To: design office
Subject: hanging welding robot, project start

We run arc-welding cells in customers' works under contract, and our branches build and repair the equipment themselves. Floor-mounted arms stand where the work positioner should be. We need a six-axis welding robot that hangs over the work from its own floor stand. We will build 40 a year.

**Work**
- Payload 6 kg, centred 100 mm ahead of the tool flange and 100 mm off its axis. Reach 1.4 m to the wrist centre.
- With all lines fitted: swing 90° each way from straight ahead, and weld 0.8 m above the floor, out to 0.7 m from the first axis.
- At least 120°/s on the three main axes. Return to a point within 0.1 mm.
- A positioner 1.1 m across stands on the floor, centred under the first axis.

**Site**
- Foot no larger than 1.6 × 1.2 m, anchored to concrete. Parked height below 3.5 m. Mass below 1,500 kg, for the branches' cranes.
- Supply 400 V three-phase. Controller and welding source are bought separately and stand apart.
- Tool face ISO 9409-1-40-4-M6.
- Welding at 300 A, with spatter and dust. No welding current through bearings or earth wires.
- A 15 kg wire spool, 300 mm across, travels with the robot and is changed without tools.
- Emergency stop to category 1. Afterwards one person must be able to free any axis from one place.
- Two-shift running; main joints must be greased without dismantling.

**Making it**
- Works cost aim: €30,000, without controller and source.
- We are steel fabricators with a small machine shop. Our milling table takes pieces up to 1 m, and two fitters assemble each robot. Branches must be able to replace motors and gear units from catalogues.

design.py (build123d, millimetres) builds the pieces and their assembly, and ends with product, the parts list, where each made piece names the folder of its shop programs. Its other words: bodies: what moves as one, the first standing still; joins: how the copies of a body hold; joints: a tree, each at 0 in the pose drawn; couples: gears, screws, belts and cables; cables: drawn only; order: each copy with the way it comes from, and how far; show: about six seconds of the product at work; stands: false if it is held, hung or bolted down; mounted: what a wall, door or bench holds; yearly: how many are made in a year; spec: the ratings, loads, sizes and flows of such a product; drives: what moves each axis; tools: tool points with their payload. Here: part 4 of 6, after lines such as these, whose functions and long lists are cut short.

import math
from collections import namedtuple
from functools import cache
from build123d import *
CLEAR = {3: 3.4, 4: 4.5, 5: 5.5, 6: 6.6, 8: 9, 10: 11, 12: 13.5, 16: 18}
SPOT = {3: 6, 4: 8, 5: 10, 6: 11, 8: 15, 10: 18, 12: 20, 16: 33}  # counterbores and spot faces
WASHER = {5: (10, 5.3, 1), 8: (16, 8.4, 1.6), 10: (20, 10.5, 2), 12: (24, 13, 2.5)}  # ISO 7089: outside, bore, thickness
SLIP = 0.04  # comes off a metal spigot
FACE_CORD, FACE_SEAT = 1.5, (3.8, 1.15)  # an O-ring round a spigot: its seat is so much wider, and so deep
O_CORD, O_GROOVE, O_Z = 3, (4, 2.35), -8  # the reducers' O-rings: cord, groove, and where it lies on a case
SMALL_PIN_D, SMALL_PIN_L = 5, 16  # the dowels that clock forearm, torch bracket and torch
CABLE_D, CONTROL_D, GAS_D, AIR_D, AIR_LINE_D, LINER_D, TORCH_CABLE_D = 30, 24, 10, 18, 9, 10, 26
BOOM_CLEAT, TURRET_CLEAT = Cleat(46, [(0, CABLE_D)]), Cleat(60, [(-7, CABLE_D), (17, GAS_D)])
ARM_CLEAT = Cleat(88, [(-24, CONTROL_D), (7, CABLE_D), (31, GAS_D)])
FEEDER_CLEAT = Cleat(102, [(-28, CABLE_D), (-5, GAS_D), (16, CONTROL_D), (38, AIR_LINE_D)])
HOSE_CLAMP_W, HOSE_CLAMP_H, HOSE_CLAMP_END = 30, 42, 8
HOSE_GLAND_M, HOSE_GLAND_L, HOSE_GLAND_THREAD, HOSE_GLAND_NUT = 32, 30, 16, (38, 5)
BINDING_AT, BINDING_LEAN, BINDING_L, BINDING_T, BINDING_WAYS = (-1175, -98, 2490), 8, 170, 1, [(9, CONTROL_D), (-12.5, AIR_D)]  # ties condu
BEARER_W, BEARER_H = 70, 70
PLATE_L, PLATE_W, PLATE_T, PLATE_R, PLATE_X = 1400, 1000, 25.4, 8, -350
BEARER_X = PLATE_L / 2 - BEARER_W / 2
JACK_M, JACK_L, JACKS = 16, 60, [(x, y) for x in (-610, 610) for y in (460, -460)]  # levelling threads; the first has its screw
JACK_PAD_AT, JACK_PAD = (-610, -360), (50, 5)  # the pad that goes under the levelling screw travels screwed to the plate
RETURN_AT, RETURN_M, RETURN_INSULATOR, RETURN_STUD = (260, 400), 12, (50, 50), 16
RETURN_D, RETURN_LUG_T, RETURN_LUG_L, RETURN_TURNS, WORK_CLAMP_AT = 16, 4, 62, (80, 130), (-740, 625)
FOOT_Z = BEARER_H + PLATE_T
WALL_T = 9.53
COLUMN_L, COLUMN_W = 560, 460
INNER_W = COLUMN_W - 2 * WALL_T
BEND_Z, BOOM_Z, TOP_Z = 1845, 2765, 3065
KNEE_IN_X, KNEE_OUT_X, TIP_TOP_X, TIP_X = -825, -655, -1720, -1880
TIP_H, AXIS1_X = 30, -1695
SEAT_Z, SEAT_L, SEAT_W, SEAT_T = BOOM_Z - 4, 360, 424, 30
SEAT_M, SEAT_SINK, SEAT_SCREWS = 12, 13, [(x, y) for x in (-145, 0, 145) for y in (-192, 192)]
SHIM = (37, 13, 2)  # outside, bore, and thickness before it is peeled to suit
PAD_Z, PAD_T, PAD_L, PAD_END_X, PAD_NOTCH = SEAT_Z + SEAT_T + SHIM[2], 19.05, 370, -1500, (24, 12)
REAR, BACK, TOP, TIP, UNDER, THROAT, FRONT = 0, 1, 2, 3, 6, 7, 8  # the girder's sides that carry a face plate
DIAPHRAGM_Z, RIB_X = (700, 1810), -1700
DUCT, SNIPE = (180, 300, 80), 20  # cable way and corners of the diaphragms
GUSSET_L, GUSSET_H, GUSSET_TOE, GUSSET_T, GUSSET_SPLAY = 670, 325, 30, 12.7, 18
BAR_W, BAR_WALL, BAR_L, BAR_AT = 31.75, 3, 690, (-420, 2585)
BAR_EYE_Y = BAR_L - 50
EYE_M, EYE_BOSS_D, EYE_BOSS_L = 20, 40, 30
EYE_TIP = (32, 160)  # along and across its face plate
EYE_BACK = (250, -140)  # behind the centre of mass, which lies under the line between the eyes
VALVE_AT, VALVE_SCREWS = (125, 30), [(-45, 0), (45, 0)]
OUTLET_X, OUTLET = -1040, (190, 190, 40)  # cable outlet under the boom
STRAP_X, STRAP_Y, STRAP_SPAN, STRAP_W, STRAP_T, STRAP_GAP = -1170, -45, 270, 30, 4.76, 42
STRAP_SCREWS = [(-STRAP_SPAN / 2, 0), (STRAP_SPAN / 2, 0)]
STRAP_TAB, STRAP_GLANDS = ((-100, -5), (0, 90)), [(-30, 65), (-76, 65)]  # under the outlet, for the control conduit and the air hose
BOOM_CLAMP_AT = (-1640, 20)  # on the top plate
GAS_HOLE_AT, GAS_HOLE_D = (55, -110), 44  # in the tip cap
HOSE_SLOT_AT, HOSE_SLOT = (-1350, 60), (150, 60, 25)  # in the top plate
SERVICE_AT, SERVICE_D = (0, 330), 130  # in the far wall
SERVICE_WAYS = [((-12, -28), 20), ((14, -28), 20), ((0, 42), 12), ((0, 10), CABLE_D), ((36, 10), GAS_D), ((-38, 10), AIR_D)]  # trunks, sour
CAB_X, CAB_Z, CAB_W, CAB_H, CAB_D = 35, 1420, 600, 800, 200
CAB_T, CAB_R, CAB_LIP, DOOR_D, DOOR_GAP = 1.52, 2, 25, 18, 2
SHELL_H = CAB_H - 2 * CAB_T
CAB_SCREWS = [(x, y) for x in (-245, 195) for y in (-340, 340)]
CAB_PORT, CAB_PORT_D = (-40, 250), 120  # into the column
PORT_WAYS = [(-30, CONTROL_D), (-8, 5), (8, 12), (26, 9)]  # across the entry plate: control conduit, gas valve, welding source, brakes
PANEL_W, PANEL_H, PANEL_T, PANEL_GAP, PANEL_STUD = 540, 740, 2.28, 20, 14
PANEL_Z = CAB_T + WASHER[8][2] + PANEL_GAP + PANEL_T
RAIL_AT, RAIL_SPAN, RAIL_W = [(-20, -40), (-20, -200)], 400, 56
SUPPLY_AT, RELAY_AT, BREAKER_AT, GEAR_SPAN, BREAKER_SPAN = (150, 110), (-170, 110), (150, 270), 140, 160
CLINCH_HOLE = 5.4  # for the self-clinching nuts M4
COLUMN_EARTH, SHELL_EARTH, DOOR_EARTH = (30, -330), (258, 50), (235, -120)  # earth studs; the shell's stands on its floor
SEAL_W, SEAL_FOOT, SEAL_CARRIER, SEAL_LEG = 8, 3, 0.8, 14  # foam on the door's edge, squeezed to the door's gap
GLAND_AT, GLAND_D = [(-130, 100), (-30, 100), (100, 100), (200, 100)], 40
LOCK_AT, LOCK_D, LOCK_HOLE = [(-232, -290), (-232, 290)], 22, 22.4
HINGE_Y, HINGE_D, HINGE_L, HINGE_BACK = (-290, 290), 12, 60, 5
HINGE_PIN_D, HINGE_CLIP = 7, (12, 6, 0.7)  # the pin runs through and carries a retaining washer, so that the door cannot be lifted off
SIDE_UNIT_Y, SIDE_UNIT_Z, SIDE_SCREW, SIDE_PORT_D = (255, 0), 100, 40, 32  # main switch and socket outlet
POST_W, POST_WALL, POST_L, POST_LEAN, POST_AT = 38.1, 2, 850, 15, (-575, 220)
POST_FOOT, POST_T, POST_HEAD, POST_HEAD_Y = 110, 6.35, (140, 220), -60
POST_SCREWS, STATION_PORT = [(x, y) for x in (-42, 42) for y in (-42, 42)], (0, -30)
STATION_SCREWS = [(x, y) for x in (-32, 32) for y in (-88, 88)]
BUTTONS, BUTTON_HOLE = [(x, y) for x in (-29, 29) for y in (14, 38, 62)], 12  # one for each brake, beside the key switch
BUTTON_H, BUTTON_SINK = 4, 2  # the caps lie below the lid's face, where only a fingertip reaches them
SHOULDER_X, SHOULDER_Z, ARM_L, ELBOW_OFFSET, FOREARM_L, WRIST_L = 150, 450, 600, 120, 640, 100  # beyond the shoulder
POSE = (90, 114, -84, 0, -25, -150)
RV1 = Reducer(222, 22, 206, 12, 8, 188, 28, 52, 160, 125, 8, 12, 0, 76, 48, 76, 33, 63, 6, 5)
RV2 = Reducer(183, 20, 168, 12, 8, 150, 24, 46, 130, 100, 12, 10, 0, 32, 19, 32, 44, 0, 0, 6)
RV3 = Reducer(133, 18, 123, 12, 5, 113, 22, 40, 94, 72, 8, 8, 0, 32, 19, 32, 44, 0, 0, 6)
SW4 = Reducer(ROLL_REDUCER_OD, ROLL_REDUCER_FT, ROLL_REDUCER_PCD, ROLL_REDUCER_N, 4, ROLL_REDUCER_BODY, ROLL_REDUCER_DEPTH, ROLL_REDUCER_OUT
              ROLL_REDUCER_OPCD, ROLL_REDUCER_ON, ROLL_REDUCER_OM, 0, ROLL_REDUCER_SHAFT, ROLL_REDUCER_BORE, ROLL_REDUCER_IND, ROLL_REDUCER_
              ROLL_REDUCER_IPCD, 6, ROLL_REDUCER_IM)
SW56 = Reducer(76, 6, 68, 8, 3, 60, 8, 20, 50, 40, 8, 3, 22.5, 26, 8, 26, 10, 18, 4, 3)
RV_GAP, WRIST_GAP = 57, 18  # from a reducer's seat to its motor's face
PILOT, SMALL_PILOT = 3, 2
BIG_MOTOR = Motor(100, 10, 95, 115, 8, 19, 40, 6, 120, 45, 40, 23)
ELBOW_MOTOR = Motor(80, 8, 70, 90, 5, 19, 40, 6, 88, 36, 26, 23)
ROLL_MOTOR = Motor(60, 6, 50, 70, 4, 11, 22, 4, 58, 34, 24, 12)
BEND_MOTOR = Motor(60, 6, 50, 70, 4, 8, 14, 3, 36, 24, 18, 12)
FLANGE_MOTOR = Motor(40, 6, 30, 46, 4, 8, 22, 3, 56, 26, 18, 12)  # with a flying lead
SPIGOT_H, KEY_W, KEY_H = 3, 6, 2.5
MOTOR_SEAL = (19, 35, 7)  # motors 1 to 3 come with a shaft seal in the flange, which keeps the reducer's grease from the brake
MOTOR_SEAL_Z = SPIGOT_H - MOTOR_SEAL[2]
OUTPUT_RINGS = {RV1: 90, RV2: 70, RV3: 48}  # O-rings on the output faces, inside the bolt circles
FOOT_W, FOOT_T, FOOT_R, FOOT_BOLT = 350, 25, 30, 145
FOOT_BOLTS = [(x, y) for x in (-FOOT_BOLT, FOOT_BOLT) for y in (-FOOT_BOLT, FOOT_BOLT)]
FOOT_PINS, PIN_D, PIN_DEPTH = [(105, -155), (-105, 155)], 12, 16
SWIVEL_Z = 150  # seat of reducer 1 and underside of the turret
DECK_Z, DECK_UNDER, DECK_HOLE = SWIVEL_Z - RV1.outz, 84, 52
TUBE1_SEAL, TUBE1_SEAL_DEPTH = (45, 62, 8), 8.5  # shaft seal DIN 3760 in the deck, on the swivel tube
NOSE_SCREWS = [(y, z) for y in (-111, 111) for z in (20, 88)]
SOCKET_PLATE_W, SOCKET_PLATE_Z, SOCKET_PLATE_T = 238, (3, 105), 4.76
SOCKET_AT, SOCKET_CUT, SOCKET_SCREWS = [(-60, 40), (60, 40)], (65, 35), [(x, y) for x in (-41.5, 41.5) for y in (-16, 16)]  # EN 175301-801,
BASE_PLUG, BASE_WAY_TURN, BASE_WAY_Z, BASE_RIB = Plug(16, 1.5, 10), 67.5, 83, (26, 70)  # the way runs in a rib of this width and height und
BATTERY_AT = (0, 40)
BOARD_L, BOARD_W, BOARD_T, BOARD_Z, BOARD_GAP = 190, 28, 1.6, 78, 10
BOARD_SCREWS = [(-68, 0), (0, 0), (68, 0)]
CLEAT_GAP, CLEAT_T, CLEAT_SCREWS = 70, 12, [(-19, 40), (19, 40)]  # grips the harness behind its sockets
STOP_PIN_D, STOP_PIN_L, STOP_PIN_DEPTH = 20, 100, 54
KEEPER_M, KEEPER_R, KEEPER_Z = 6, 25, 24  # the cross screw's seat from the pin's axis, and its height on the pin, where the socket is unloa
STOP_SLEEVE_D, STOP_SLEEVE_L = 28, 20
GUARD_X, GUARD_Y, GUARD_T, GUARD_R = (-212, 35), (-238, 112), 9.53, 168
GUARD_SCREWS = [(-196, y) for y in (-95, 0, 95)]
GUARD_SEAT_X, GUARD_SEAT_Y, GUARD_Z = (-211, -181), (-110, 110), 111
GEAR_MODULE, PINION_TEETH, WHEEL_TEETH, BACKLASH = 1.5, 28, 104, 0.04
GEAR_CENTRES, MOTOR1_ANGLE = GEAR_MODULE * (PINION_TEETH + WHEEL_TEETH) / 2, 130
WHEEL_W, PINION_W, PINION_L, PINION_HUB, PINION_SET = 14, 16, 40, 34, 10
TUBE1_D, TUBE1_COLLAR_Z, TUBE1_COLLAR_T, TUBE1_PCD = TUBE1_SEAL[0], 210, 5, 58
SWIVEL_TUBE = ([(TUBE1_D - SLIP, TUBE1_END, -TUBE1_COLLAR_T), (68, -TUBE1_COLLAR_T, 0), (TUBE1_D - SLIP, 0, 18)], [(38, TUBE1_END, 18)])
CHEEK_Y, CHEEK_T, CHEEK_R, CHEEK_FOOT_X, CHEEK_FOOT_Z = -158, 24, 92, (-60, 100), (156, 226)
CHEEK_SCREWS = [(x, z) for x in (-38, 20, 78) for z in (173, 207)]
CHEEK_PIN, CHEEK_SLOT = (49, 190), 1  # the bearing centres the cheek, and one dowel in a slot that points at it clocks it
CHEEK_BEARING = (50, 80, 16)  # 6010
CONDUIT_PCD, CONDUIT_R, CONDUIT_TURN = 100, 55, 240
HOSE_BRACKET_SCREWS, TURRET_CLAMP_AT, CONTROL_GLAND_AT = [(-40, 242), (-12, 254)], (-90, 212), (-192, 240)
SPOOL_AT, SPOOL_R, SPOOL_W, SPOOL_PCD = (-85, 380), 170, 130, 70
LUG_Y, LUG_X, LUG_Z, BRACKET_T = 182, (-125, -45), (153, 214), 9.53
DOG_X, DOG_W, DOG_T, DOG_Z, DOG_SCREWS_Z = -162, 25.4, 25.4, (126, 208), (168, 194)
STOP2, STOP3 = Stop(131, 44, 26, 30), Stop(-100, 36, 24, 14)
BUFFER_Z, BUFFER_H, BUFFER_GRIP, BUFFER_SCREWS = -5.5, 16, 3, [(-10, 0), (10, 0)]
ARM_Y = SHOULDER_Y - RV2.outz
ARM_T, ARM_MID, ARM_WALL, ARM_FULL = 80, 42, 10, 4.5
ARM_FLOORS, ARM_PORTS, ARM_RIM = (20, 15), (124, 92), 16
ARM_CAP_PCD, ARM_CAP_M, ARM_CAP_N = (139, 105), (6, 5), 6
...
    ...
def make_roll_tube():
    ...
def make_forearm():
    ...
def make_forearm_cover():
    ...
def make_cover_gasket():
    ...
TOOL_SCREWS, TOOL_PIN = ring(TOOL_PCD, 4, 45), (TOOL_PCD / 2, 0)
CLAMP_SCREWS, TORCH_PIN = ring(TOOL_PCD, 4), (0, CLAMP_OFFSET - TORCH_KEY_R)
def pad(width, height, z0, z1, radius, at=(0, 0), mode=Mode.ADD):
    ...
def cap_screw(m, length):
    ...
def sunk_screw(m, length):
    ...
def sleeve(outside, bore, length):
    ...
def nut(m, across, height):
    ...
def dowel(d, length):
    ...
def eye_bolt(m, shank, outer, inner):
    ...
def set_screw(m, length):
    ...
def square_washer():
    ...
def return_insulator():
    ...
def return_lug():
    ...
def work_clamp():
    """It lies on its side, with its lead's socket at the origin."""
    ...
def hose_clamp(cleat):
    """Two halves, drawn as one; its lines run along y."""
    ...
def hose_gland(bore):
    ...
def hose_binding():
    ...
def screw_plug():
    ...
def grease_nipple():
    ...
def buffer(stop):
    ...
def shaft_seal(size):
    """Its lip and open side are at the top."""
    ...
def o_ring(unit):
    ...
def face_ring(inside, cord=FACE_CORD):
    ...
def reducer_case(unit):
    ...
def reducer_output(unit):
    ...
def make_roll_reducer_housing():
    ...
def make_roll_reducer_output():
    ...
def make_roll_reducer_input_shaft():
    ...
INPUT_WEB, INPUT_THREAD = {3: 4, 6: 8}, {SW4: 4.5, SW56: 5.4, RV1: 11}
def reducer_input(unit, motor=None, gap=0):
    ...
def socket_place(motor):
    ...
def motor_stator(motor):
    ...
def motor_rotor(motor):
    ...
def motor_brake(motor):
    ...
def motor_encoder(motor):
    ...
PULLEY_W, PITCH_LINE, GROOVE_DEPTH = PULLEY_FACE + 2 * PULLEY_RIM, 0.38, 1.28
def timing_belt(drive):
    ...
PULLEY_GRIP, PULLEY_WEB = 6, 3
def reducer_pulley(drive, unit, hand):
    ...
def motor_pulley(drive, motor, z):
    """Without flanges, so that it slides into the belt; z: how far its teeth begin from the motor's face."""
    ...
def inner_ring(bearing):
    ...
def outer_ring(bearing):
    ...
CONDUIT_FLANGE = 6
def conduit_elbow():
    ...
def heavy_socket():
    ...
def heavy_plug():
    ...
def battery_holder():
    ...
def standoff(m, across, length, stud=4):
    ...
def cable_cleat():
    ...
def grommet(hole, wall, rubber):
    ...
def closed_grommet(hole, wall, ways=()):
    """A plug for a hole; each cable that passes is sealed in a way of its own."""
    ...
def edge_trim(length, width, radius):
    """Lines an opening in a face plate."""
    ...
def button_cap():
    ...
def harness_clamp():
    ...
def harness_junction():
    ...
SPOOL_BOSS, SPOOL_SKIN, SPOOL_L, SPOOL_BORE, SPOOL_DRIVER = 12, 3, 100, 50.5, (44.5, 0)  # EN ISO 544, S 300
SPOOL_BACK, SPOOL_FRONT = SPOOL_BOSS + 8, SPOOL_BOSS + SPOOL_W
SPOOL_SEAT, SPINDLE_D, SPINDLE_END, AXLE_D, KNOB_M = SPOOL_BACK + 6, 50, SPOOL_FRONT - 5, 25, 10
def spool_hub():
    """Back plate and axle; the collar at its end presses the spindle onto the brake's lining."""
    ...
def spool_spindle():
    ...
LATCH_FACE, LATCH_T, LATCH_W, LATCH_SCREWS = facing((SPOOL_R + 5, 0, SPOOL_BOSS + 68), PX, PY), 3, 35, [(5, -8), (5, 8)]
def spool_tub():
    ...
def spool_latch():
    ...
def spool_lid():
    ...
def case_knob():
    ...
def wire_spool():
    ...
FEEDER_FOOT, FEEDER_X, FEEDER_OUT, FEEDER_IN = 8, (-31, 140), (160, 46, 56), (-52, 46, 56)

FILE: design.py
def wire_feeder():
    with BuildPart() as feeder:
        extrude(rectangle(FEEDER_X, (2, 94), 4), 88)
        fillet(feeder.faces().sort_by(Axis.Z)[-1].edges(), 3)
        extrude(rectangle(*FEEDER_FEET, 8), FEEDER_FOOT)
        pad(110, 64, 87, 88, 5, (62, 48), CUT)  # lid of the rolls
        with Locations(facing(FEEDER_OUT, PX, PY), facing(FEEDER_IN, NX, PY)):
            disc(34, -30, 0)
        with Locations(facing((62, 90, 48), PY)):
            disc(62, 0, 50)  # gear motor
        drilled(Pos(Z=FEEDER_FOOT), FEEDER_SCREWS, INSULATOR_BUSH[0] + 0.2, FEEDER_FOOT)
    return feeder.part


def insulating_bush():
    shank, collar, collar_t = INSULATOR_BUSH
    with BuildPart() as bush:
        disc(shank, 0.5 - FEEDER_FOOT - INSULATOR_T, 0)
        disc(collar, 0, collar_t)
        disc(6.3, -FEEDER_FOOT - INSULATOR_T, collar_t, CUT)
    return bush.part


def collision_sensor():
    with BuildPart() as sensor:
        turned([(TOOL_RECESS - SLIP, -5, 0), (SENSOR_D, 0, 34), (SENSOR_D - 8, 34, 44), (SENSOR_D - 4, 44, SENSOR_L), (SENSOR_SPIGOT - SLIP, SENSOR_L, SENSOR_L + 5)], [])
        drilled(Pos(Z=SENSOR_L), TOOL_SCREWS, SPOT[6], SENSOR_L - SENSOR_GRIP)
        drilled(Pos(Z=SENSOR_GRIP), TOOL_SCREWS, CLEAR[6], SENSOR_GRIP)
        drilled(Pos(Z=SENSOR_L), CLAMP_SCREWS, 5, 12)
        drilled(Pos(Z=SENSOR_L), [SENSOR_PIN], SMALL_PIN_D, SMALL_PIN_L / 2 + 1)
        extrude(Pos(*TOOL_PIN) * stadium(-SENSOR_SLOT / 2, SENSOR_SLOT / 2, TOOL_PIN_D / 2), TOOL_PIN_L - TOOL_T + 0.5, mode=CUT)
    return sensor.part


NECK_R, NECK_Z = 60, TORCH_BODY - TORCH_BACK + TORCH_NECK
NOZZLE = Pos(0, -NECK_R, NECK_Z) * Rot(TORCH_BEND, 0, 0) * Pos(0, NECK_R, 0)


def torch_body():
    with BuildPart() as torch:
        turned([(28, -TORCH_BACK, -6), (TORCH_D - SLIP, -6, CLAMP_T), (TORCH_COLLAR_D, CLAMP_T, CLAMP_T + 7), (TORCH_D + 6, CLAMP_T + 7, TORCH_BODY - TORCH_BACK),
                (18, TORCH_BODY - TORCH_BACK, NECK_Z)], [])
        block((-SMALL_PIN_D / 2, SMALL_PIN_D / 2), (-TORCH_COLLAR_D, 2.8 - TORCH_KEY_R), (CLAMP_T, CLAMP_T + 7), CUT)
        with BuildSketch(Plane.XY.offset(NECK_Z)):
            Circle(8.5)
        revolve(axis=Axis((0, -NECK_R, NECK_Z), PX), revolution_arc=TORCH_BEND)
        with Locations(NOZZLE):
            disc(17, 0, 35)
    return torch.part


def torch_nozzle():
    with BuildPart() as nozzle:
        spun([(0, 35), (12, 35), (12, TORCH_END - 22), (9, TORCH_END), (7.5, TORCH_END), (7.5, 60), (3, 60), (2, TORCH_END), (0, TORCH_END)])
    return nozzle.part


VALVE_TOP = 52


def gas_valve():
    with BuildPart() as valve:
        pad(110, 40, 0, 5, 4)
        pad(60, 36, 5, 36, 4)
        with Locations((-14, 0, 0)):
            disc(28, 36, VALVE_TOP)
        with Locations(facing((18, 0, 24), PY)):
            disc(26, -45, 45)
        drilled(Pos(Z=5), VALVE_SCREWS, CLEAR[6], 5)
    return valve.part


def panel_unit(length, width, height, span, ways):
    """Switchgear on its own foot, with two rows of terminals."""
    with BuildPart() as unit:
        pad(span + 16, 35, 0, 2, 2)
        pad(length, width, 2, height, 2)
        with GridLocations(length / ways, width * 0.6, ways, 2):
            disc(4, height - 5, height, CUT)
        drilled(Pos(Z=2), pair((0, 0), span), CLEAR[4], 2)
    return unit.part


def clinch_nut():
    with BuildPart() as part:
        disc(7.9, 0, 2)
        disc(CLINCH_HOLE, -0.9, 0)
        disc(4, -0.9, 2, CUT)
    return part.part


STUD_L, LUG_SEAT, LUG_T, LUG_END = 16, 1.6, 1, (19, 0, 4.4)


def earth_stud():
    with BuildPart() as stud:
        disc(7.5, 0, 1)
        disc(6, 1, STUD_L)
    return stud.part


def earth_lug():
    with BuildPart() as lug:
        disc(12, LUG_SEAT, LUG_SEAT + LUG_T)
        block((0, LUG_END[0] - 5), (-2.4, 2.4), (LUG_SEAT, LUG_SEAT + LUG_T))
        disc(6.4, 0, LUG_SEAT + LUG_T, CUT)
        with Locations(facing(LUG_END, PX, PY)):
            disc(5.4, -6, 0)  # crimp barrel
    return lug.part


def earth_nut():
    with BuildPart() as part:
        add(nut(6, 10, 5.2))
        add(sleeve(9.4, 6, 7))
    return part.part


def door_seal():
    """Foam on a stiff carrier that sticks to the door's flange; it bears on the flats of the lips, and on the edges of roof and floor."""
    frame = lambda across, along: rectangle((across - CAB_W / 2, CAB_W / 2 - across), (along - CAB_H / 2, CAB_H / 2 - along), 1)
    bend = CAB_R + CAB_T
    with BuildPart() as seal:
        extrude(frame(bend, 0) - frame(bend + SEAL_W, SEAL_W), SEAL_FOOT, dir=NZ)
        extrude(frame(CAB_T, CAB_T) - frame(bend + SEAL_W, SEAL_W), SEAL_CARRIER, dir=PZ)
        extrude(frame(CAB_T, CAB_T) - frame(CAB_T + SEAL_CARRIER, CAB_T + SEAL_CARRIER), SEAL_LEG, dir=PZ)
    return seal.part


def side_unit(length, height, knob):
    with BuildPart() as unit:
        pad(length, 90, 0, height, 8)
        chamfer(unit.faces().sort_by(Axis.Z)[-1].edges(), 4)
        disc(knob, height, height + 14)
        block((-knob / 2 + 4, knob / 2 - 4), (-5, 5), (height + 14, height + 26))
        drilled(FLIP, pair((0, 0), 2 * SIDE_SCREW), 5, 13)
        disc(SIDE_PORT_D + 6, 0, 3, CUT)  # rear entry, over the grommet
    return unit.part


STATION_H = 70


def stop_station():
    with BuildPart() as station:
        pad(88, 200, 0, STATION_H, 6)
        with Locations((0, 0, 0), (0, 50, 0)):
            disc(28, STATION_H, STATION_H + 10)
        drilled(Pos(Z=STATION_H), STATION_SCREWS, 9, STATION_H - 6)
        drilled(Pos(Z=6), STATION_SCREWS, CLEAR[4], 6)
        drilled(Pos(Z=STATION_H), BUTTONS, BUTTON_HOLE, BUTTON_H + BUTTON_SINK)
    return station.part


def stop_button():
    with BuildPart() as button:
        spun([(0, 0), (12, 0), (12, 14), (20, 16), (20, 23), (14, 28), (0, 29)])
    return button.part


GLAND_L = 34


def gland():
    with BuildPart() as body:
        spun([(15, -12), (GLAND_D / 2, -12), (GLAND_D / 2, 8), (22, 8), (22, GLAND_L - 6), (17, GLAND_L), (15, GLAND_L)])
        add(nut(GLAND_D - 2, 46, 8))
    return body.part


def hinge_half(way):
    """One barrel of a weld-on hinge, with its tab: the lower carries the pin."""
    with BuildPart() as half:
        disc(HINGE_D, *sorted((0, way * HINGE_L / 2)))
        block((-7, -3.5), (0, 14) if way < 0 else (-20, -8), sorted((0, way * HINGE_L / 2)))
        if way > 0:
            block((-5.5, -2), (-10, -3), (0, HINGE_L / 2))
            disc(HINGE_PIN_D + 0.1, 0, HINGE_L / 2, CUT)
        else:
            disc(HINGE_PIN_D, 0, HINGE_L / 2 + 3)
            add(Pos(Z=HINGE_L / 2 + 0.3) * sleeve(*HINGE_CLIP), mode=CUT)
    return half.part


def hinge_clip():
    outside, groove, thickness = HINGE_CLIP
    with BuildPart() as clip:
        add(sleeve(*HINGE_CLIP))
        block((-outside, 0), (-0.44 * groove, 0.44 * groove), (0, thickness), CUT)
    return clip.part


TONGUE_Z, TONGUE_T = -DOOR_D - DOOR_GAP - CAB_T - 0.05, 3  # the door's seal holds the tongue against the lip


def lock_body():
    with BuildPart() as body:
        pad(28, 38, 0, 6, 3)
        disc(LOCK_D, -18, 0)
        disc(12.2, -18, 6, CUT)
        disc(17, 1, 6, CUT)
    return body.part


def lock_insert():
    with BuildPart() as insert:
        disc(12, TONGUE_Z, 1.1)
        disc(16, 1.1, 3)
        block((-1.5, 1.5), (-6, 6), (3, 6))
        block((-4, 4), (-4, 4), (TONGUE_Z - TONGUE_T, TONGUE_Z))
        disc(6, TONGUE_Z - TONGUE_T, TONGUE_Z + 7, CUT)
    return insert.part


def lock_tongue():
    with BuildPart() as tongue:
        pad(66, 18, TONGUE_Z - TONGUE_T, TONGUE_Z, 4, (-23, 0))
        block((-4, 4), (-4, 4), (TONGUE_Z - TONGUE_T, TONGUE_Z), CUT)
        with BuildSketch(Plane.YZ.offset(-20)) as ramps:  # they draw the door onto its seal
            Polygon((3, TONGUE_Z), (9, TONGUE_Z - 2), (9, TONGUE_Z), align=None)
            mirror(about=Plane.YZ)
        extrude(ramps.sketch, 40, dir=NX, mode=CUT)
    return tongue.part


# ================================================================ places
BASE = Pos(AXIS1_X, 0, SEAT_Z) * Rot(0, 180, 0)
TURRET = BASE * Rot(0, 0, POSE[0])
SHOULDER = TURRET * Pos(SHOULDER_X, 0, SHOULDER_Z) * Rot(0, POSE[1], 0)
LOWER = SHOULDER * facing((0, ARM_Y, 0), NY, PZ)
ELBOW = SHOULDER * Pos(Z=ARM_L) * Rot(0, POSE[2], 0)
FOREARM = ELBOW * Pos(Z=ELBOW_OFFSET) * Rot(POSE[3], 0, 0)
WRIST = FOREARM * Pos(FOREARM_L, 0, 0) * Rot(0, POSE[4], 0)
FLANGE = WRIST * Rot(POSE[5], 0, 0) * facing((WRIST_L - TOOL_T, 0, 0), PX, PY)

CASES = [TURRET * REDUCER1, TURRET * REDUCER2, ELBOW * REDUCER3, ELBOW * REDUCER4, FOREARM * REDUCER5, WRIST * REDUCER6]
OUTPUTS = [BASE * REDUCER1, LOWER * Pos(Z=-RV2.outz), LOWER * Pos(ARM_L, 0, -RV3.outz), FOREARM * facing((ROLL_X, 0, 0), PX, PY), WRIST * facing((0, BEND_Y, 0), NY),
           FLANGE * Pos(Z=-SW56.outz)]
MOTORS = [TURRET * MOTOR1, TURRET * MOTOR2, ELBOW * MOTOR3, ELBOW * MOTOR4, FOREARM * MOTOR5, WRIST * MOTOR6]
UNITS, SERVOS = (RV1, RV2, RV3, SW4, SW56, SW56), (BIG_MOTOR, BIG_MOTOR, ELBOW_MOTOR, ROLL_MOTOR, BEND_MOTOR, FLANGE_MOTOR)
PLUGS = [at * socket_place(motor) * Rot(0, 0, turn) for at, motor, turn in zip(MOTORS, SERVOS, (0, 90, 180, 0, 180))]
COUPLING = FOREARM * FORK_FACES[1] * facing((*COUPLING_AT, COUPLING_Z), PX, PY)
WHEEL_AT = TURRET * Pos(Z=SWIVEL_Z + RV1.inz) * Rot(0, 0, MOTOR1_ANGLE)
ROTOR1 = MOTORS[0] * Rot(0, 0, 180 - MOTOR1_ANGLE + 180 / PINION_TEETH)
PINION_AT = ROTOR1 * Pos(Z=2 * SPIGOT_H)
ROLL_PULLEY, BEND_PULLEY = CASES[3] * Pos(Z=-SW4.inz) * FLIP, CASES[4] * Pos(Z=-SW56.inz) * FLIP
ROLL_BELT_Z, BEND_BELT_Z = ROLL_X - SW4.inz - PULLEY_W - ROLL_MOTOR_X, BEND_Y + SW56.inz - FORK_Y
CHEEK = TURRET * CHEEK_FACE
CONDUIT = CHEEK * Pos(*CHEEK_HUB, CHEEK_T) * Rot(0, 0, CONDUIT_TURN)
BRACKET = TURRET * LUG_FACE
SPOOL = BRACKET * Pos(-SPOOL_AT[0], SPOOL_AT[1], BRACKET_T)
NOSE = BASE * NOSE_FACE
NOSE_OUT, BOARD = NOSE * Pos(Z=SOCKET_PLATE_T), NOSE * Pos(0, BOARD_Z, -BOARD_GAP - BOARD_T)
CLEAT = NOSE * Pos(Z=-CLEAT_GAP)
STOP_PIN_AT, BUFFERS = BASE * STOP_SOCKET, [LOWER * face for face in BUFFER_FACES]
HUB = FOREARM * facing((HUB_X, 0, 0), PX, PY)
COVERS = [FOREARM * face * Pos(Z=GASKET_SET) for face in FORK_FACES]
BEARING_CAP_AT = FOREARM * facing((FOREARM_L, -FORK_SEAT_Y, 0), NY)
ELBOW_COVER = ELBOW * BARREL_BACK * Pos(Z=GASKET_SET)
JUNCTION = ELBOW_COVER * Pos(Z=ELBOW_COVER_L)
CARRIER_TOP = ELBOW * Pos(Z=FEEDER_Z + CARRIER_T)
FEEDER = CARRIER_TOP * Pos(Z=INSULATOR_T)
GUIDE = CARRIER_TOP * Pos(*GUIDE_AT) * Rot(0, 0, 110)
SENSOR = FLANGE * Pos(Z=TOOL_T)
CLAMP = SENSOR * Pos(Z=SENSOR_L)
TORCH = CLAMP * Pos(0, CLAMP_OFFSET, 0)

FACES = {side: face_plate(side)[0] for side in (REAR, BACK, TOP, TIP, UNDER, THROAT, FRONT)}
EYES = [FACES[TIP] * Pos(*EYE_TIP), FACES[BACK] * Pos(*EYE_BACK)]
STOWED_PAD, RETURN = places(Pos(PLATE_X, 0, FOOT_Z), [JACK_PAD_AT, RETURN_AT])
RETURN_TOP = RETURN * Pos(Z=RETURN_INSULATOR[1])
RETURN_LUGS = [RETURN_TOP * Pos(Z=k * RETURN_LUG_T) * Rot(0, 0, turn) for k, turn in enumerate(RETURN_TURNS)]  # from the source, and to the work
SERVICE = facing((SERVICE_AT[0], INNER_W / 2, SERVICE_AT[1]), PY)
KNEE = Pos(KNEE_IN_X, 0, BOOM_Z) * Rot(0, -KNEE_ANGLE, 0) * Pos(KNEE_FOOT + KNEE_L / 2, 0, -WALL_T / 2)
VALVE = FACES[TIP] * Pos(*VALVE_AT)
BAR = facing((BAR_AT[0], -COLUMN_W / 2, BAR_AT[1]), NY)
BAR_EYE = BAR * facing((-BAR_W / 2, 0, BAR_EYE_Y), NX, PY)
STRAP = facing((STRAP_X, STRAP_Y, BOOM_Z - STRAP_GAP), NZ, PY)
GUSSETS = [Pos(-COLUMN_L / 2, way * COLUMN_W / 2, FOOT_Z) * Rot(0, 0, 180 - way * GUSSET_SPLAY) * Rot(90, 0, 0) * Pos(Z=-GUSSET_T * (way > 0)) for way in (-1, 1)]
CABINET = facing((CAB_X, -COLUMN_W / 2, CAB_Z), NY)
CAB_FLOOR, PANEL = CABINET * Pos(0, -SHELL_H / 2, 0) * Rot(90, 0, 0), CABINET * Pos(Z=PANEL_Z)
DOOR = CABINET * Pos(Z=CAB_D + DOOR_GAP + DOOR_D)
LOCKS, GLANDS = places(DOOR, LOCK_AT), places(CAB_FLOOR, GLAND_AT, CAB_T)
HINGES = [Pos(CAB_X + CAB_W / 2 + 7, -COLUMN_W / 2 - CAB_D + HINGE_BACK, CAB_Z + y) for y in HINGE_Y]
SIDE_UNITS = [CABINET * facing((-CAB_W / 2, y, SIDE_UNIT_Z), NX, PY) for y in SIDE_UNIT_Y]
EARTHS = [CABINET * Pos(*COLUMN_EARTH) * Rot(0, 0, 90), CAB_FLOOR * Pos(*SHELL_EARTH) * Rot(0, 180, 0), DOOR * facing((*DOOR_EARTH, -CAB_T), NZ, NY)]  # column, shell, door
POST_BASE = Pos(*POST_AT, FOOT_Z)
POST = POST_BASE * Pos(Z=POST_T) * Rot(0, POST_LEAN, 0)
STATION = POST * Pos(0, POST_HEAD_Y, POST_L + POST_T)
HOSE_BRACKET_TOP, ACROSS = CHEEK * Pos(Z=CHEEK_T + BRACKET_T), Rot(0, 0, 90)
HOSE_CLAMPS = [(Pos(*BOOM_CLAMP_AT, TOP_Z) * ACROSS, BOOM_CLEAT), (HOSE_BRACKET_TOP * Pos(*TURRET_CLAMP_AT) * ACROSS, TURRET_CLEAT),
               (LOWER * Pos(ARM_CLAMP_X, 0, ARM_T) * ACROSS, ARM_CLEAT), (CARRIER_TOP * Pos(*FEEDER_CLAMP_AT) * ACROSS, FEEDER_CLEAT)]
# Control conduit and air hose at the boom, then each at the turret
HOSE_GLANDS = [*places(STRAP, STRAP_GLANDS, STRAP_T), HOSE_BRACKET_TOP * Pos(*CONTROL_GLAND_AT), BRACKET * Pos(*AIR_GLAND_HOLE) * FLIP]
BINDING = Pos(*BINDING_AT) * Rot(0, BINDING_LEAN, 0) * facing((0, 0, 0), NZ, PY)


def screws(face, points, z, m, length):
    """Cap screws whose heads bear on the face at the height z."""
    return [at * cap_screw(m, length) for at in places(face, points, z)]


def motor_screws(k, length):
    return screws(MOTORS[k] * FLIP, motor_holes(SERVOS[k]), SERVOS[k].ft, SERVOS[k].m, length)


def case_screws(k, length):
    return screws(CASES[k], flange_holes(UNITS[k]), UNITS[k].ft, UNITS[k].m, length)


def output_screws(k, grip, length):
    return screws(OUTPUTS[k], output_holes(UNITS[k]), UNITS[k].outz + grip, UNITS[k].om, length)


def output_washers(k, floor):
    return [at * sleeve(*WASHER[UNITS[k].om]) for at in places(OUTPUTS[k], output_holes(UNITS[k]), UNITS[k].outz + floor)]


def output_ring(k):
    return OUTPUTS[k] * Pos(Z=UNITS[k].outz + O_GROOVE[1] / 2) * face_ring(OUTPUT_RINGS[UNITS[k]], O_CORD)


def shaft_screw(k, web, length):
    return MOTORS[k] * Pos(Z=SERVOS[k].reach + web) * cap_screw(SERVOS[k].end, length)


if __name__ == "__main__":
    bearer, diaphragm, gusset, eye_boss = make_bearer(), make_diaphragm(), make_gusset(), make_eye_boss()
    cover, gasket = make_forearm_cover(), make_cover_gasket()
    assembly = Compound(children=[
        *[Pos(PLATE_X + way * BEARER_X, 0, BEARER_H / 2) * bearer for way in (-1, 1)],  # Bearer
        Pos(PLATE_X, 0, BEARER_H) * make_base_plate(),  # Base plate-1
        Pos(PLATE_X, 0, BEARER_H + JACK_L) * Pos(*JACKS[0]) * set_screw(JACK_M, JACK_L),  # Levelling screw-1
        STOWED_PAD * square_washer(),  # Levelling pad-1
        STOWED_PAD * Pos(Z=JACK_PAD[1]) * cap_screw(JACK_M, 30),  # Pad screw-1
        RETURN * return_insulator(),  # Return insulator-1
        *[at * return_lug() for at in RETURN_LUGS],  # Return lug
        RETURN_TOP * Pos(Z=2 * RETURN_LUG_T) * sleeve(*WASHER[RETURN_M]),  # Return washer-1
        RETURN_TOP * Pos(Z=2 * RETURN_LUG_T + WASHER[RETURN_M][2]) * cap_screw(RETURN_M, 25),  # Return screw-1
        Pos(*WORK_CLAMP_AT) * work_clamp(),  # Work clamp-1
        facing((0, COLUMN_W / 2, 0), NY) * make_far_wall(),  # Far wall-1
        SERVICE * closed_grommet(SERVICE_D, WALL_T, [((x, -z), d) for (x, z), d in SERVICE_WAYS]),  # Service grommet-1
        facing((0, -INNER_W / 2, 0), NY) * make_near_wall(),  # Near wall-1
        FACES[FRONT] * make_upright_plate(),  # Upright plate-1
        FACES[REAR] * make_rear_plate(),  # Rear plate-1
        FACES[THROAT] * make_throat_plate(),  # Throat plate-1
        FACES[BACK] * make_back_plate(),  # Back plate-1
        FACES[TOP] * make_top_plate(),  # Top plate-1
        FACES[UNDER] * make_boom_plate(),  # Boom plate-1
        FACES[TIP] * make_tip_cap(),  # Tip cap-1
        FACES[TOP] * Pos(*on_face(TOP, *HOSE_SLOT_AT)) * edge_trim(*HOSE_SLOT),  # Slot trim-1
        FACES[UNDER] * Pos(*on_face(UNDER, OUTLET_X, STRAP_Y)) * edge_trim(*OUTLET),  # Outlet trim-1
        FACES[TIP] * Pos(*GAS_HOLE_AT, -WALL_T) * grommet(GAS_HOLE_D, WALL_T, 4),  # Tip grommet-1
        *[Pos(Z=z) * diaphragm for z in DIAPHRAGM_Z],  # Diaphragm
        KNEE * make_knee_diaphragm(),  # Knee diaphragm-1
        *[at * Pos(Z=WALL_T) * edge_trim(*DUCT) for at in (*(Pos(Z=z) for z in DIAPHRAGM_Z), KNEE)],  # Duct trim

        Pos(RIB_X, 0, PAD_Z + PAD_T + RIB_H / 2) * Rot(0, 90, 0) * make_boom_rib(),  # Boom rib-1
        Pos(PAD_END_X, 0, (BOOM_Z + TOP_Z) / 2) * Rot(0, 90, 0) * make_rear_rib(),  # Rear rib-1
        Pos(AXIS1_X, 0, PAD_Z) * make_robot_pad(),  # Robot pad-1
        *[at * sleeve(*SHIM) for at in places(BASE * FLIP, SEAT_SCREWS, SEAT_T)],  # Seat shim
        BASE * make_seat_plate(),  # Seat plate-1
        *screws(BASE, SEAT_SCREWS, -SEAT_SINK, SEAT_M, 35),  # Seat screw
        *[at * gusset for at in GUSSETS],  # Gusset
        BAR * make_hose_bar(),  # Hose bar-1
        BAR_EYE * eye_bolt(8, 60, 36, 20),  # Hose eye-1
        BAR_EYE * FLIP * Pos(Z=BAR_W) * nut(8, 13, 6.8),  # Hose eye nut-1
        *[at * eye_boss for at in EYES],  # Eye boss
        *[at * eye_bolt(EYE_M, EYE_BOSS_L, 72, 40) for at in EYES],  # Lifting eye
        VALVE * gas_valve(),  # Gas valve-1
        *screws(VALVE, VALVE_SCREWS, 5, 6, 12),  # Valve screw
        STRAP * make_cable_strap(),  # Cable strap-1
        *[at * sleeve(16, 8.4, STRAP_GAP) for at in places(STRAP, STRAP_SCREWS, -STRAP_GAP)],  # Strap spacer
        *screws(STRAP, STRAP_SCREWS, STRAP_T, 8, 55),  # Strap screw
        *[at * hose_gland(CONTROL_D) for at in HOSE_GLANDS[::2]],  # Control gland
        *[at * hose_gland(AIR_D) for at in HOSE_GLANDS[1::2]],  # Air gland
        *[at * FLIP * Pos(Z=wall) * nut(HOSE_GLAND_M, *HOSE_GLAND_NUT) for at, wall in zip(HOSE_GLANDS, (STRAP_T, STRAP_T, BRACKET_T, BRACKET_T))],  # Hose gland nut
        BINDING * hose_binding(),  # Hose binding-1
        HOSE_CLAMPS[0][0] * hose_clamp(BOOM_CLEAT),  # Boom clamp-1
        HOSE_CLAMPS[1][0] * hose_clamp(TURRET_CLEAT),  # Turret clamp-1
        HOSE_CLAMPS[2][0] * hose_clamp(ARM_CLEAT),  # Arm clamp-1
        HOSE_CLAMPS[3][0] * hose_clamp(FEEDER_CLEAT),  # Feeder clamp-1
        *[screw for at, cleat in HOSE_CLAMPS for screw in screws(at, cleat_screws(cleat), HOSE_CLAMP_H, 6, 50)],  # Hose clamp screw

        CABINET * make_cabinet_shell(),  # Cabinet shell-1
        CABINET * Pos(0, CAB_H / 2, 0) * Rot(90, 0, 0) * make_cabinet_roof(),  # Cabinet roof-1
        CAB_FLOOR * make_cabinet_floor(),  # Cabinet floor-1
        DOOR * Rot(0, 180, 0) * make_cabinet_door(),  # Cabinet door-1
        DOOR * Pos(Z=-DOOR_D) * door_seal(),  # Door seal-1
        *[at * earth_stud() for at in EARTHS],  # Earth stud
        *[at * sleeve(16, 8.4, LUG_SEAT) for at in EARTHS],  # Earth washer
        *[at * earth_lug() for at in EARTHS],  # Earth lug
        *[at * Pos(Z=LUG_SEAT + LUG_T) * earth_nut() for at in EARTHS],  # Earth nut
        *[at * hinge_half(-1) for at in HINGES],  # Hinge pin half
        *[at * hinge_half(1) for at in HINGES],  # Hinge socket half
        *[at * Pos(Z=HINGE_L / 2 + 0.3) * hinge_clip() for at in HINGES],  # Hinge clip
        *[at * lock_body() for at in LOCKS],  # Lock body
        *[at * lock_insert() for at in LOCKS],  # Lock insert
        *[at * Pos(Z=-CAB_T - 5) * nut(LOCK_D, 27, 5) for at in LOCKS],  # Lock nut
        *[at * lock_tongue() for at in LOCKS],  # Lock tongue
        *[at * Pos(Z=TONGUE_Z - TONGUE_T) * FLIP * cap_screw(6, 8) for at in LOCKS],  # Tongue screw
        *[at * sleeve(*WASHER[8]) for at in places(CABINET, CAB_SCREWS, CAB_T)],  # Cabinet washer
        *[at * standoff(8, 13, PANEL_GAP, PANEL_STUD) for at in places(CABINET, CAB_SCREWS, CAB_T + WASHER[8][2])],  # Panel spacer
        PANEL * Pos(Z=-PANEL_T) * make_mounting_panel(),  # Mounting panel-1
        CABINET * Pos(*CAB_PORT, -WALL_T) * closed_grommet(CAB_PORT_D, WALL_T + CAB_T, [((x, 0), d) for x, d in PORT_WAYS]),  # Port grommet-1
        *[at * FLIP * grommet(SIDE_PORT_D, CAB_T, 2.5) for at in SIDE_UNITS],  # Side grommet
        PANEL * Pos(*CAB_PORT, -PANEL_T) * grommet(CAB_PORT_D, PANEL_T, 4),  # Panel grommet-1
        *[at * FLIP * clinch_nut() for at in places(PANEL, PANEL_NUTS, -PANEL_T)],  # Panel nut
        *screws(PANEL, CAB_SCREWS, 0, 8, 16),  # Cabinet screw
        *[at * panel_unit(370, RAIL_W, 48, RAIL_SPAN, 32) for at in places(PANEL, RAIL_AT)],  # Terminal rail
        PANEL * Pos(*SUPPLY_AT) * panel_unit(122, 98, 60, GEAR_SPAN, 5),  # Power supply-1
        PANEL * Pos(*RELAY_AT) * panel_unit(112, 90, 110, GEAR_SPAN, 8),  # Safety relay-1
        PANEL * Pos(*BREAKER_AT) * panel_unit(142, 85, 70, BREAKER_SPAN, 8),  # Circuit breakers-1
        *screws(PANEL, PANEL_NUTS, 2, 4, 8),  # Switchgear screw
        SIDE_UNITS[0] * side_unit(150, 50, 56),  # Main switch-1
        SIDE_UNITS[1] * side_unit(180, 46, 70),  # Socket outlet-1
        *[screw for at in SIDE_UNITS for screw in screws(at * FLIP, pair((0, 0), 2 * SIDE_SCREW), CAB_T, 5, 12)],  # Side unit screw
        *[at * gland() for at in GLANDS],  # Gland
        *[at * Pos(Z=-CAB_T - 6) * nut(GLAND_D, 46, 6) for at in GLANDS],  # Gland nut
        POST_BASE * make_post_foot(),  # Post foot-1
        *screws(POST_BASE, POST_SCREWS, POST_T, 8, 20),  # Post screw
        POST * make_post_tube(),  # Post tube-1
        STATION * Pos(Z=-POST_T) * make_post_head(),  # Post head-1
        STATION * stop_station(),  # Stop station-1
        STATION * Pos(0, -52, STATION_H) * stop_button(),  # Stop button-1
        *[at * button_cap() for at in places(STATION, BUTTONS, STATION_H - BUTTON_SINK - BUTTON_H)],  # Button cap
        *screws(STATION, STATION_SCREWS, 6, 4, 12),  # Station screw

        BASE * make_robot_base(),  # Robot base-1
        *[at * dowel(PIN_D, 30) for at in places(BASE, FOOT_PINS, -PIN_DEPTH)],  # Foot dowel
        *[at * sleeve(30, 17, 3) for at in places(BASE, FOOT_BOLTS, FOOT_T)],  # Foot washer
        *screws(BASE, FOOT_BOLTS, FOOT_T + 3, 16, 50),  # Foot screw
        NOSE * make_connector_plate(),  # Connector plate-1
        *screws(NOSE_OUT, NOSE_SCREWS, 0, 5, 12),  # Connector plate screw
        *[at * heavy_socket() for at in places(NOSE_OUT, SOCKET_AT)],  # Base socket
        *[at * heavy_plug() for at in places(NOSE_OUT, SOCKET_AT)],  # Base plug
        *screws(NOSE_OUT, SOCKET_THREADS, 4, 4, 8),  # Socket screw
        NOSE_OUT * Pos(*BATTERY_AT) * battery_holder(),  # Encoder battery-1
        *[at * FLIP * standoff(3, 5.5, BOARD_GAP) for at in places(NOSE, BOARD_HOLES)],  # Standoff
        *[at * FLIP * standoff(4, 7, CLEAT_GAP) for at in places(NOSE, CLEAT_SCREWS)],  # Cleat standoff
        CLEAT * cable_cleat(),  # Cable cleat-1
        *[at * FLIP * cap_screw(4, 18) for at in places(CLEAT, CLEAT_SCREWS, -CLEAT_T)],  # Cleat screw
        BOARD * make_brake_board(),  # Brake board-1
        *screws(BOARD * FLIP, BOARD_SCREWS, 0, 3, 6),  # Board screw
        BASE * Pos(Z=GUARD_Z) * make_cable_guard(),  # Cable guard-1
        *screws(BASE, GUARD_SCREWS, GUARD_Z + GUARD_T, 6, 16),  # Guard screw
        BASE * BASE_WAY * set_screw(BASE_PLUG.m, BASE_PLUG.length),  # Grease outlet plug-1
        STOP_PIN_AT * make_swivel_stop_pin(),  # Swivel stop pin-1
        STOP_PIN_AT * KEEPER * cap_screw(KEEPER_M, 30),  # Stop pin screw-1
        STOP_PIN_AT * Pos(Z=STOP_PIN_L - STOP_SLEEVE_L) * sleeve(STOP_SLEEVE_D, STOP_PIN_D - 0.4, STOP_SLEEVE_L),  # Swivel buffer-1
        BASE * Pos(Z=DECK_Z - TUBE1_SEAL_DEPTH) * shaft_seal(TUBE1_SEAL),  # Swivel tube seal-1
        output_ring(0),  # Swivel output O-ring-1

        TURRET * make_turret(),  # Turret-1
        TURRET * Pos(Z=TUBE1_COLLAR_Z) * make_swivel_tube(),  # Swivel tube-1
        TURRET * Pos(Z=TUBE1_COLLAR_Z + FACE_SEAT[1] / 2) * face_ring(TUBE1_D),  # Swivel tube O-ring-1
        *screws(TURRET * TUBE1_SEAT, TUBE1_SCREWS, TUBE1_COLLAR_T, 4, 12),  # Swivel tube screw
        TURRET * Pos(Z=TUBE1_COLLAR_Z + SWIVEL_TUBE[0][-1][2]) * harness_clamp(),  # Harness clamp-1
        CASES[0] * reducer_case(RV1),  # Swivel reducer case-1
        OUTPUTS[0] * reducer_output(RV1),  # Swivel reducer output-1
        WHEEL_AT * FLIP * Pos(Z=RV1.inz) * reducer_input(RV1),  # Swivel reducer input-1
        CASES[0] * Pos(Z=O_Z) * o_ring(RV1),  # Swivel O-ring-1
        *case_screws(0, 40),  # Swivel case screw
        *output_screws(0, DECK_Z - DECK_UNDER, 30),  # Swivel output screw
        WHEEL_AT * make_centre_gear(),  # Centre gear-1
        *screws(WHEEL_AT, ring(RV1.ipcd, RV1.inn), WHEEL_W - PILOT, 5, 20),  # Centre gear screw
        PINION_AT * make_pinion(),  # Pinion-1
        PINION_AT * facing((0, BIG_MOTOR.shaft / 2 + 8, PINION_SET), PY) * set_screw(6, 8),  # Pinion set screw-1
        MOTORS[0] * motor_stator(BIG_MOTOR),  # Swivel stator-1
        ROTOR1 * motor_rotor(BIG_MOTOR),  # Swivel rotor-1
        MOTORS[0] * motor_brake(BIG_MOTOR),  # Swivel brake-1
        MOTORS[0] * motor_encoder(BIG_MOTOR),  # Swivel encoder-1
        MOTORS[0] * Pos(Z=MOTOR_SEAL_Z) * shaft_seal(MOTOR_SEAL),  # Swivel motor seal-1
        *motor_screws(0, 20),  # Swivel motor screw
        TURRET * DOG_FACE * make_stop_dog(),  # Stop dog-1
        *screws(TURRET * DOG_FACE, DOG_SCREWS, DOG_T, 8, 40),  # Dog screw
        *[at * grease_nipple() for at in (TURRET * GREASE1, TURRET * GREASE2, ELBOW * GREASE3)],  # Grease nipple
        *[at * Pos(Z=FACE_SEAT[1] / 2) * face_ring(BIG_MOTOR.spigot) for at in MOTORS[:2]],  # Large motor O-ring
        MOTORS[2] * Pos(Z=FACE_SEAT[1] / 2) * face_ring(ELBOW_MOTOR.spigot),  # Elbow motor O-ring-1

        CASES[1] * reducer_case(RV2),  # Shoulder reducer case-1
        OUTPUTS[1] * reducer_output(RV2),  # Shoulder reducer output-1
        CASES[1] * reducer_input(RV2, BIG_MOTOR, RV_GAP),  # Shoulder reducer input-1
        CASES[1] * Pos(Z=O_Z) * o_ring(RV2),  # Shoulder O-ring-1
        *case_screws(1, 40),  # Shoulder case screw
        output_ring(1),  # Shoulder output O-ring-1
        *output_washers(1, ARM_FLOORS[0]),  # Shoulder output washer
        *output_screws(1, ARM_FLOORS[0] + WASHER[RV2.om][2], 35),  # Shoulder output screw
        MOTORS[1] * motor_stator(BIG_MOTOR),  # Shoulder stator-1
        MOTORS[1] * motor_rotor(BIG_MOTOR),  # Shoulder rotor-1
        MOTORS[1] * motor_brake(BIG_MOTOR),  # Shoulder brake-1
        MOTORS[1] * motor_encoder(BIG_MOTOR),  # Shoulder encoder-1
        MOTORS[1] * Pos(Z=MOTOR_SEAL_Z) * shaft_seal(MOTOR_SEAL),  # Shoulder motor seal-1
        *motor_screws(1, 20),  # Shoulder motor screw
        shaft_screw(1, INPUT_WEB[6], 20),  # Shoulder shaft screw-1
        LOWER * make_lower_arm(),  # Lower arm-1
        *[at * buffer(STOP2) for at in BUFFERS[:2]],  # Shoulder buffer
        *[at * buffer(STOP3) for at in BUFFERS[2:]],  # Elbow buffer
        *[screw for at in BUFFERS for screw in screws(at, BUFFER_SCREWS, BUFFER_GRIP, 4, 10)],  # Buffer screw
        LOWER * HUB_BOSS * screw_plug(),  # Hub plug-1
        *[LOWER * face * set_screw(ARM_PLUG.m, ARM_PLUG.length) for face in ARM_WAYS],  # Arm grease plug
        LOWER * Pos(Z=ARM_T) * make_shoulder_trunnion(),  # Shoulder trunnion-1
        *screws(LOWER, ring(ARM_CAP_PCD[0], ARM_CAP_N), ARM_T + CAP_T, 6, 16),  # Trunnion screw
        LOWER * Pos(Z=ARM_T + TRUNNION_SEAT) * inner_ring(CHEEK_BEARING),  # Cheek bearing inner ring-1
        LOWER * Pos(Z=ARM_T + TRUNNION_SEAT) * outer_ring(CHEEK_BEARING),  # Cheek bearing outer ring-1
        CHEEK * make_outer_cheek(),  # Outer cheek-1
        CHEEK * Pos(*CHEEK_PIN, -PIN_DEPTH) * dowel(PIN_D, 30),  # Cheek dowel-1
        *screws(CHEEK, CHEEK_SCREWS, CHEEK_T, 10, 40),  # Cheek screw
        CHEEK * Pos(Z=CHEEK_T) * make_hose_bracket(),  # Hose bracket-1
        *screws(HOSE_BRACKET_TOP, HOSE_BRACKET_SCREWS, 0, 8, 25),  # Hose bracket screw
        CONDUIT * conduit_elbow(),  # Conduit elbow-1
        *screws(CONDUIT, ring(CONDUIT_PCD, 4, 45), CONDUIT_FLANGE, 5, 14),  # Conduit screw
        BRACKET * make_spool_bracket(),  # Spool bracket-1
        *screws(BRACKET, LUG_THREADS, BRACKET_T, 8, 25),  # Bracket screw
        SPOOL * spool_hub(),  # Spool hub-1
        SPOOL * spool_spindle(),  # Spool spindle-1
        SPOOL * spool_tub(),  # Spool tub-1
        SPOOL * LATCH_FACE * spool_latch(),  # Spool latch-1
        *screws(SPOOL * LATCH_FACE, LATCH_SCREWS, LATCH_T, 3, 8),  # Latch screw
        SPOOL * spool_lid(),  # Spool lid-1
        SPOOL * Pos(Z=SPOOL_SEAT) * wire_spool(),  # Wire spool-1
        SPOOL * Pos(Z=SPOOL_SEAT + SPOOL_L) * nut(SPINDLE_D, 70, 9),  # Spool nut-1
        SPOOL * Pos(Z=SPOOL_FRONT) * case_knob(),  # Spool case knob-1
        *screws(SPOOL * FLIP, ring(SPOOL_PCD, 4, 45), BRACKET_T, 8, 25),  # Spool hub screw

        ELBOW * make_elbow_housing(),  # Elbow housing-1
        CASES[2] * reducer_case(RV3),  # Elbow reducer case-1
        OUTPUTS[2] * reducer_output(RV3),  # Elbow reducer output-1
        CASES[2] * reducer_input(RV3, ELBOW_MOTOR, RV_GAP),  # Elbow reducer input-1
        CASES[2] * Pos(Z=O_Z) * o_ring(RV3),  # Elbow O-ring-1
        *case_screws(2, 30),  # Elbow case screw
        output_ring(2),  # Elbow output O-ring-1
        *output_washers(2, ARM_FLOORS[1]),  # Elbow output washer
        *output_screws(2, ARM_FLOORS[1] + WASHER[RV3.om][2], 30),  # Elbow output screw
        MOTORS[2] * motor_stator(ELBOW_MOTOR),  # Elbow stator-1
        MOTORS[2] * motor_rotor(ELBOW_MOTOR),  # Elbow rotor-1
        MOTORS[2] * motor_brake(ELBOW_MOTOR),  # Elbow brake-1
        MOTORS[2] * motor_encoder(ELBOW_MOTOR),  # Elbow encoder-1
        MOTORS[2] * Pos(Z=MOTOR_SEAL_Z) * shaft_seal(MOTOR_SEAL),  # Elbow motor seal-1
        *motor_screws(2, 18),  # Elbow motor screw
        shaft_screw(2, INPUT_WEB[6], 20),  # Elbow shaft screw-1
        LOWER * Pos(ARM_L, 0, ARM_T) * make_elbow_cap(),  # Elbow cap-1
        LOWER * Pos(ARM_L, 0, ARM_T - 4) * grommet(ELBOW_CAP[1][0][0], CAP_T + 4, 4),  # Elbow grommet-1
        *screws(LOWER * Pos(ARM_L, 0), ring(ARM_CAP_PCD[1], ARM_CAP_N), ARM_T + CAP_T, 5, 16),  # Elbow cap screw

        CASES[3] * Rot(0, 0, 180 / SW4.n) * make_roll_reducer_housing(),  # Roll reducer case-1
        OUTPUTS[3] * make_roll_reducer_output(),  # Roll reducer output-1
        CASES[3] * make_roll_reducer_input_shaft(),  # Roll reducer input-1
        *case_screws(3, 20),  # Roll case screw
        *output_screws(3, HUB_T + 4 - HUB_SINK, 16),  # Roll output screw
        ROLL_PULLEY * reducer_pulley(ROLL_DRIVE, SW4, -1),  # Roll reducer pulley-1
        *screws(ROLL_PULLEY, ring(SW4.ipcd, SW4.inn), PULLEY_GRIP, 3, 10),  # Roll pulley screw
        CASES[3] * Pos(Z=-SW4.inz - PULLEY_W / 2) * timing_belt(ROLL_DRIVE),  # Roll belt-1
        MOTORS[3] * Pos(Z=ROLL_BELT_Z) * motor_pulley(ROLL_DRIVE, ROLL_MOTOR, ROLL_BELT_Z),  # Roll motor pulley-1
        shaft_screw(3, PULLEY_WEB, 10),  # Roll shaft screw-1
        MOTORS[3] * motor_stator(ROLL_MOTOR),  # Roll stator-1
        MOTORS[3] * motor_rotor(ROLL_MOTOR),  # Roll rotor-1
        MOTORS[3] * motor_brake(ROLL_MOTOR),  # Roll brake-1
        MOTORS[3] * motor_encoder(ROLL_MOTOR),  # Roll encoder-1
        *motor_screws(3, 12),  # Roll motor screw
        MOTORS[3] * make_roll_motor_plate(),  # Roll motor plate-1
        *screws(MOTORS[3] * FLIP, ROLL_PLATE_SCREWS, 0, 4, 14),  # Roll plate screw
        ELBOW * BELT_WINDOW * Pos(Z=LOBE_ROOM[1] - LOBE_X[1]) * closed_grommet(BELT_WINDOW_D, LOBE_X[1] - LOBE_ROOM[1]),  # Belt window plug-1
        ELBOW * BARREL_BACK * make_elbow_gasket(),  # Elbow gasket-1
        ELBOW_COVER * make_elbow_cover(),  # Elbow cover-1
        *screws(ELBOW_COVER, ELBOW_COVER_SCREWS, COVER_FLANGE, 4, 12),  # Elbow cover screw
        JUNCTION * harness_junction(),  # Harness junction-1
        JUNCTION * Pos(Z=-COVER_WALL - 5) * nut(JUNCTION_D, 38, 5),  # Junction nut-1
        CARRIER_TOP * Pos(Z=-CARRIER_T) * make_feeder_carrier(),  # Feeder carrier-1
        *[at * sunk_screw(6, 20) for at in places(CARRIER_TOP, CARRIER_SCREWS)],  # Carrier screw
        GUIDE * eye_bolt(GUIDE_M, 9, *GUIDE_RING),  # Cable guide-1
        FEEDER * wire_feeder(),  # Wire feeder-1

        FEEDER * Pos(Z=-INSULATOR_T) * make_feeder_insulator(),  # Feeder insulator-1
        *[at * insulating_bush() for at in places(FEEDER, FEEDER_SCREWS, FEEDER_FOOT)],  # Insulating bush
        *[at * sleeve(*FEEDER_WASHER) for at in places(FEEDER, FEEDER_SCREWS, FEEDER_FOOT + INSULATOR_BUSH[2])],  # Feeder washer
        *screws(FEEDER, FEEDER_SCREWS, FEEDER_FOOT + INSULATOR_BUSH[2] + FEEDER_WASHER[2], 6, 25),  # Feeder screw

        HUB * make_forearm_hub(),  # Forearm hub-1
        HUB * Pos(*HUB_PIN, HUB_T - SMALL_PIN_L / 2) * dowel(SMALL_PIN_D, SMALL_PIN_L),  # Hub dowel-1
        HUB * Pos(Z=HUB_T + 4) * make_roll_tube(),  # Roll tube-1
        *screws(HUB, TUBE4_SCREWS, HUB_T + 4 + TUBE4_COLLAR_T, 3, 8),  # Roll tube screw
        FOREARM * make_forearm(),  # Forearm-1
        *[FOREARM * face * buffer(STOP3) for face in BEND_BUFFERS],  # Bend buffer
        *[screw for face in BEND_BUFFERS for screw in screws(FOREARM * face, BUFFER_SCREWS, BUFFER_GRIP, 4, 10)],  # Bend buffer screw
        *screws(HUB, HUB_SCREWS, HUB_T + ROOT_T, 5, 25),  # Forearm screw
        CASES[4] * reducer_case(SW56),  # Bend reducer case-1
        OUTPUTS[4] * reducer_output(SW56),  # Bend reducer output-1
        CASES[4] * reducer_input(SW56, FLANGE_MOTOR, WRIST_GAP),  # Bend reducer input-1
        *screws(CASES[4] * FLIP, flange_holes(SW56), 0, 3, 14),  # Bend case screw
        *output_screws(4, WRIST_OUT_Y - WRIST_SPOT_Y, 14),  # Bend output screw
        BEND_PULLEY * reducer_pulley(BEND_DRIVE, SW56, 1),  # Bend reducer pulley-1
        *screws(BEND_PULLEY, ring(SW56.ipcd, SW56.inn), PULLEY_GRIP, 3, 10),  # Bend pulley screw
        BEND_PULLEY * Pos(Z=PULLEY_W / 2) * Rot(0, 0, 180) * timing_belt(BEND_DRIVE),  # Bend belt-1
        MOTORS[4] * Pos(Z=BEND_BELT_Z) * motor_pulley(BEND_DRIVE, BEND_MOTOR, BEND_BELT_Z),  # Bend motor pulley-1
        shaft_screw(4, PULLEY_WEB, 8),  # Bend shaft screw-1
        MOTORS[4] * motor_stator(BEND_MOTOR),  # Bend stator-1
        MOTORS[4] * motor_rotor(BEND_MOTOR),  # Bend rotor-1
        MOTORS[4] * motor_brake(BEND_MOTOR),  # Bend brake-1
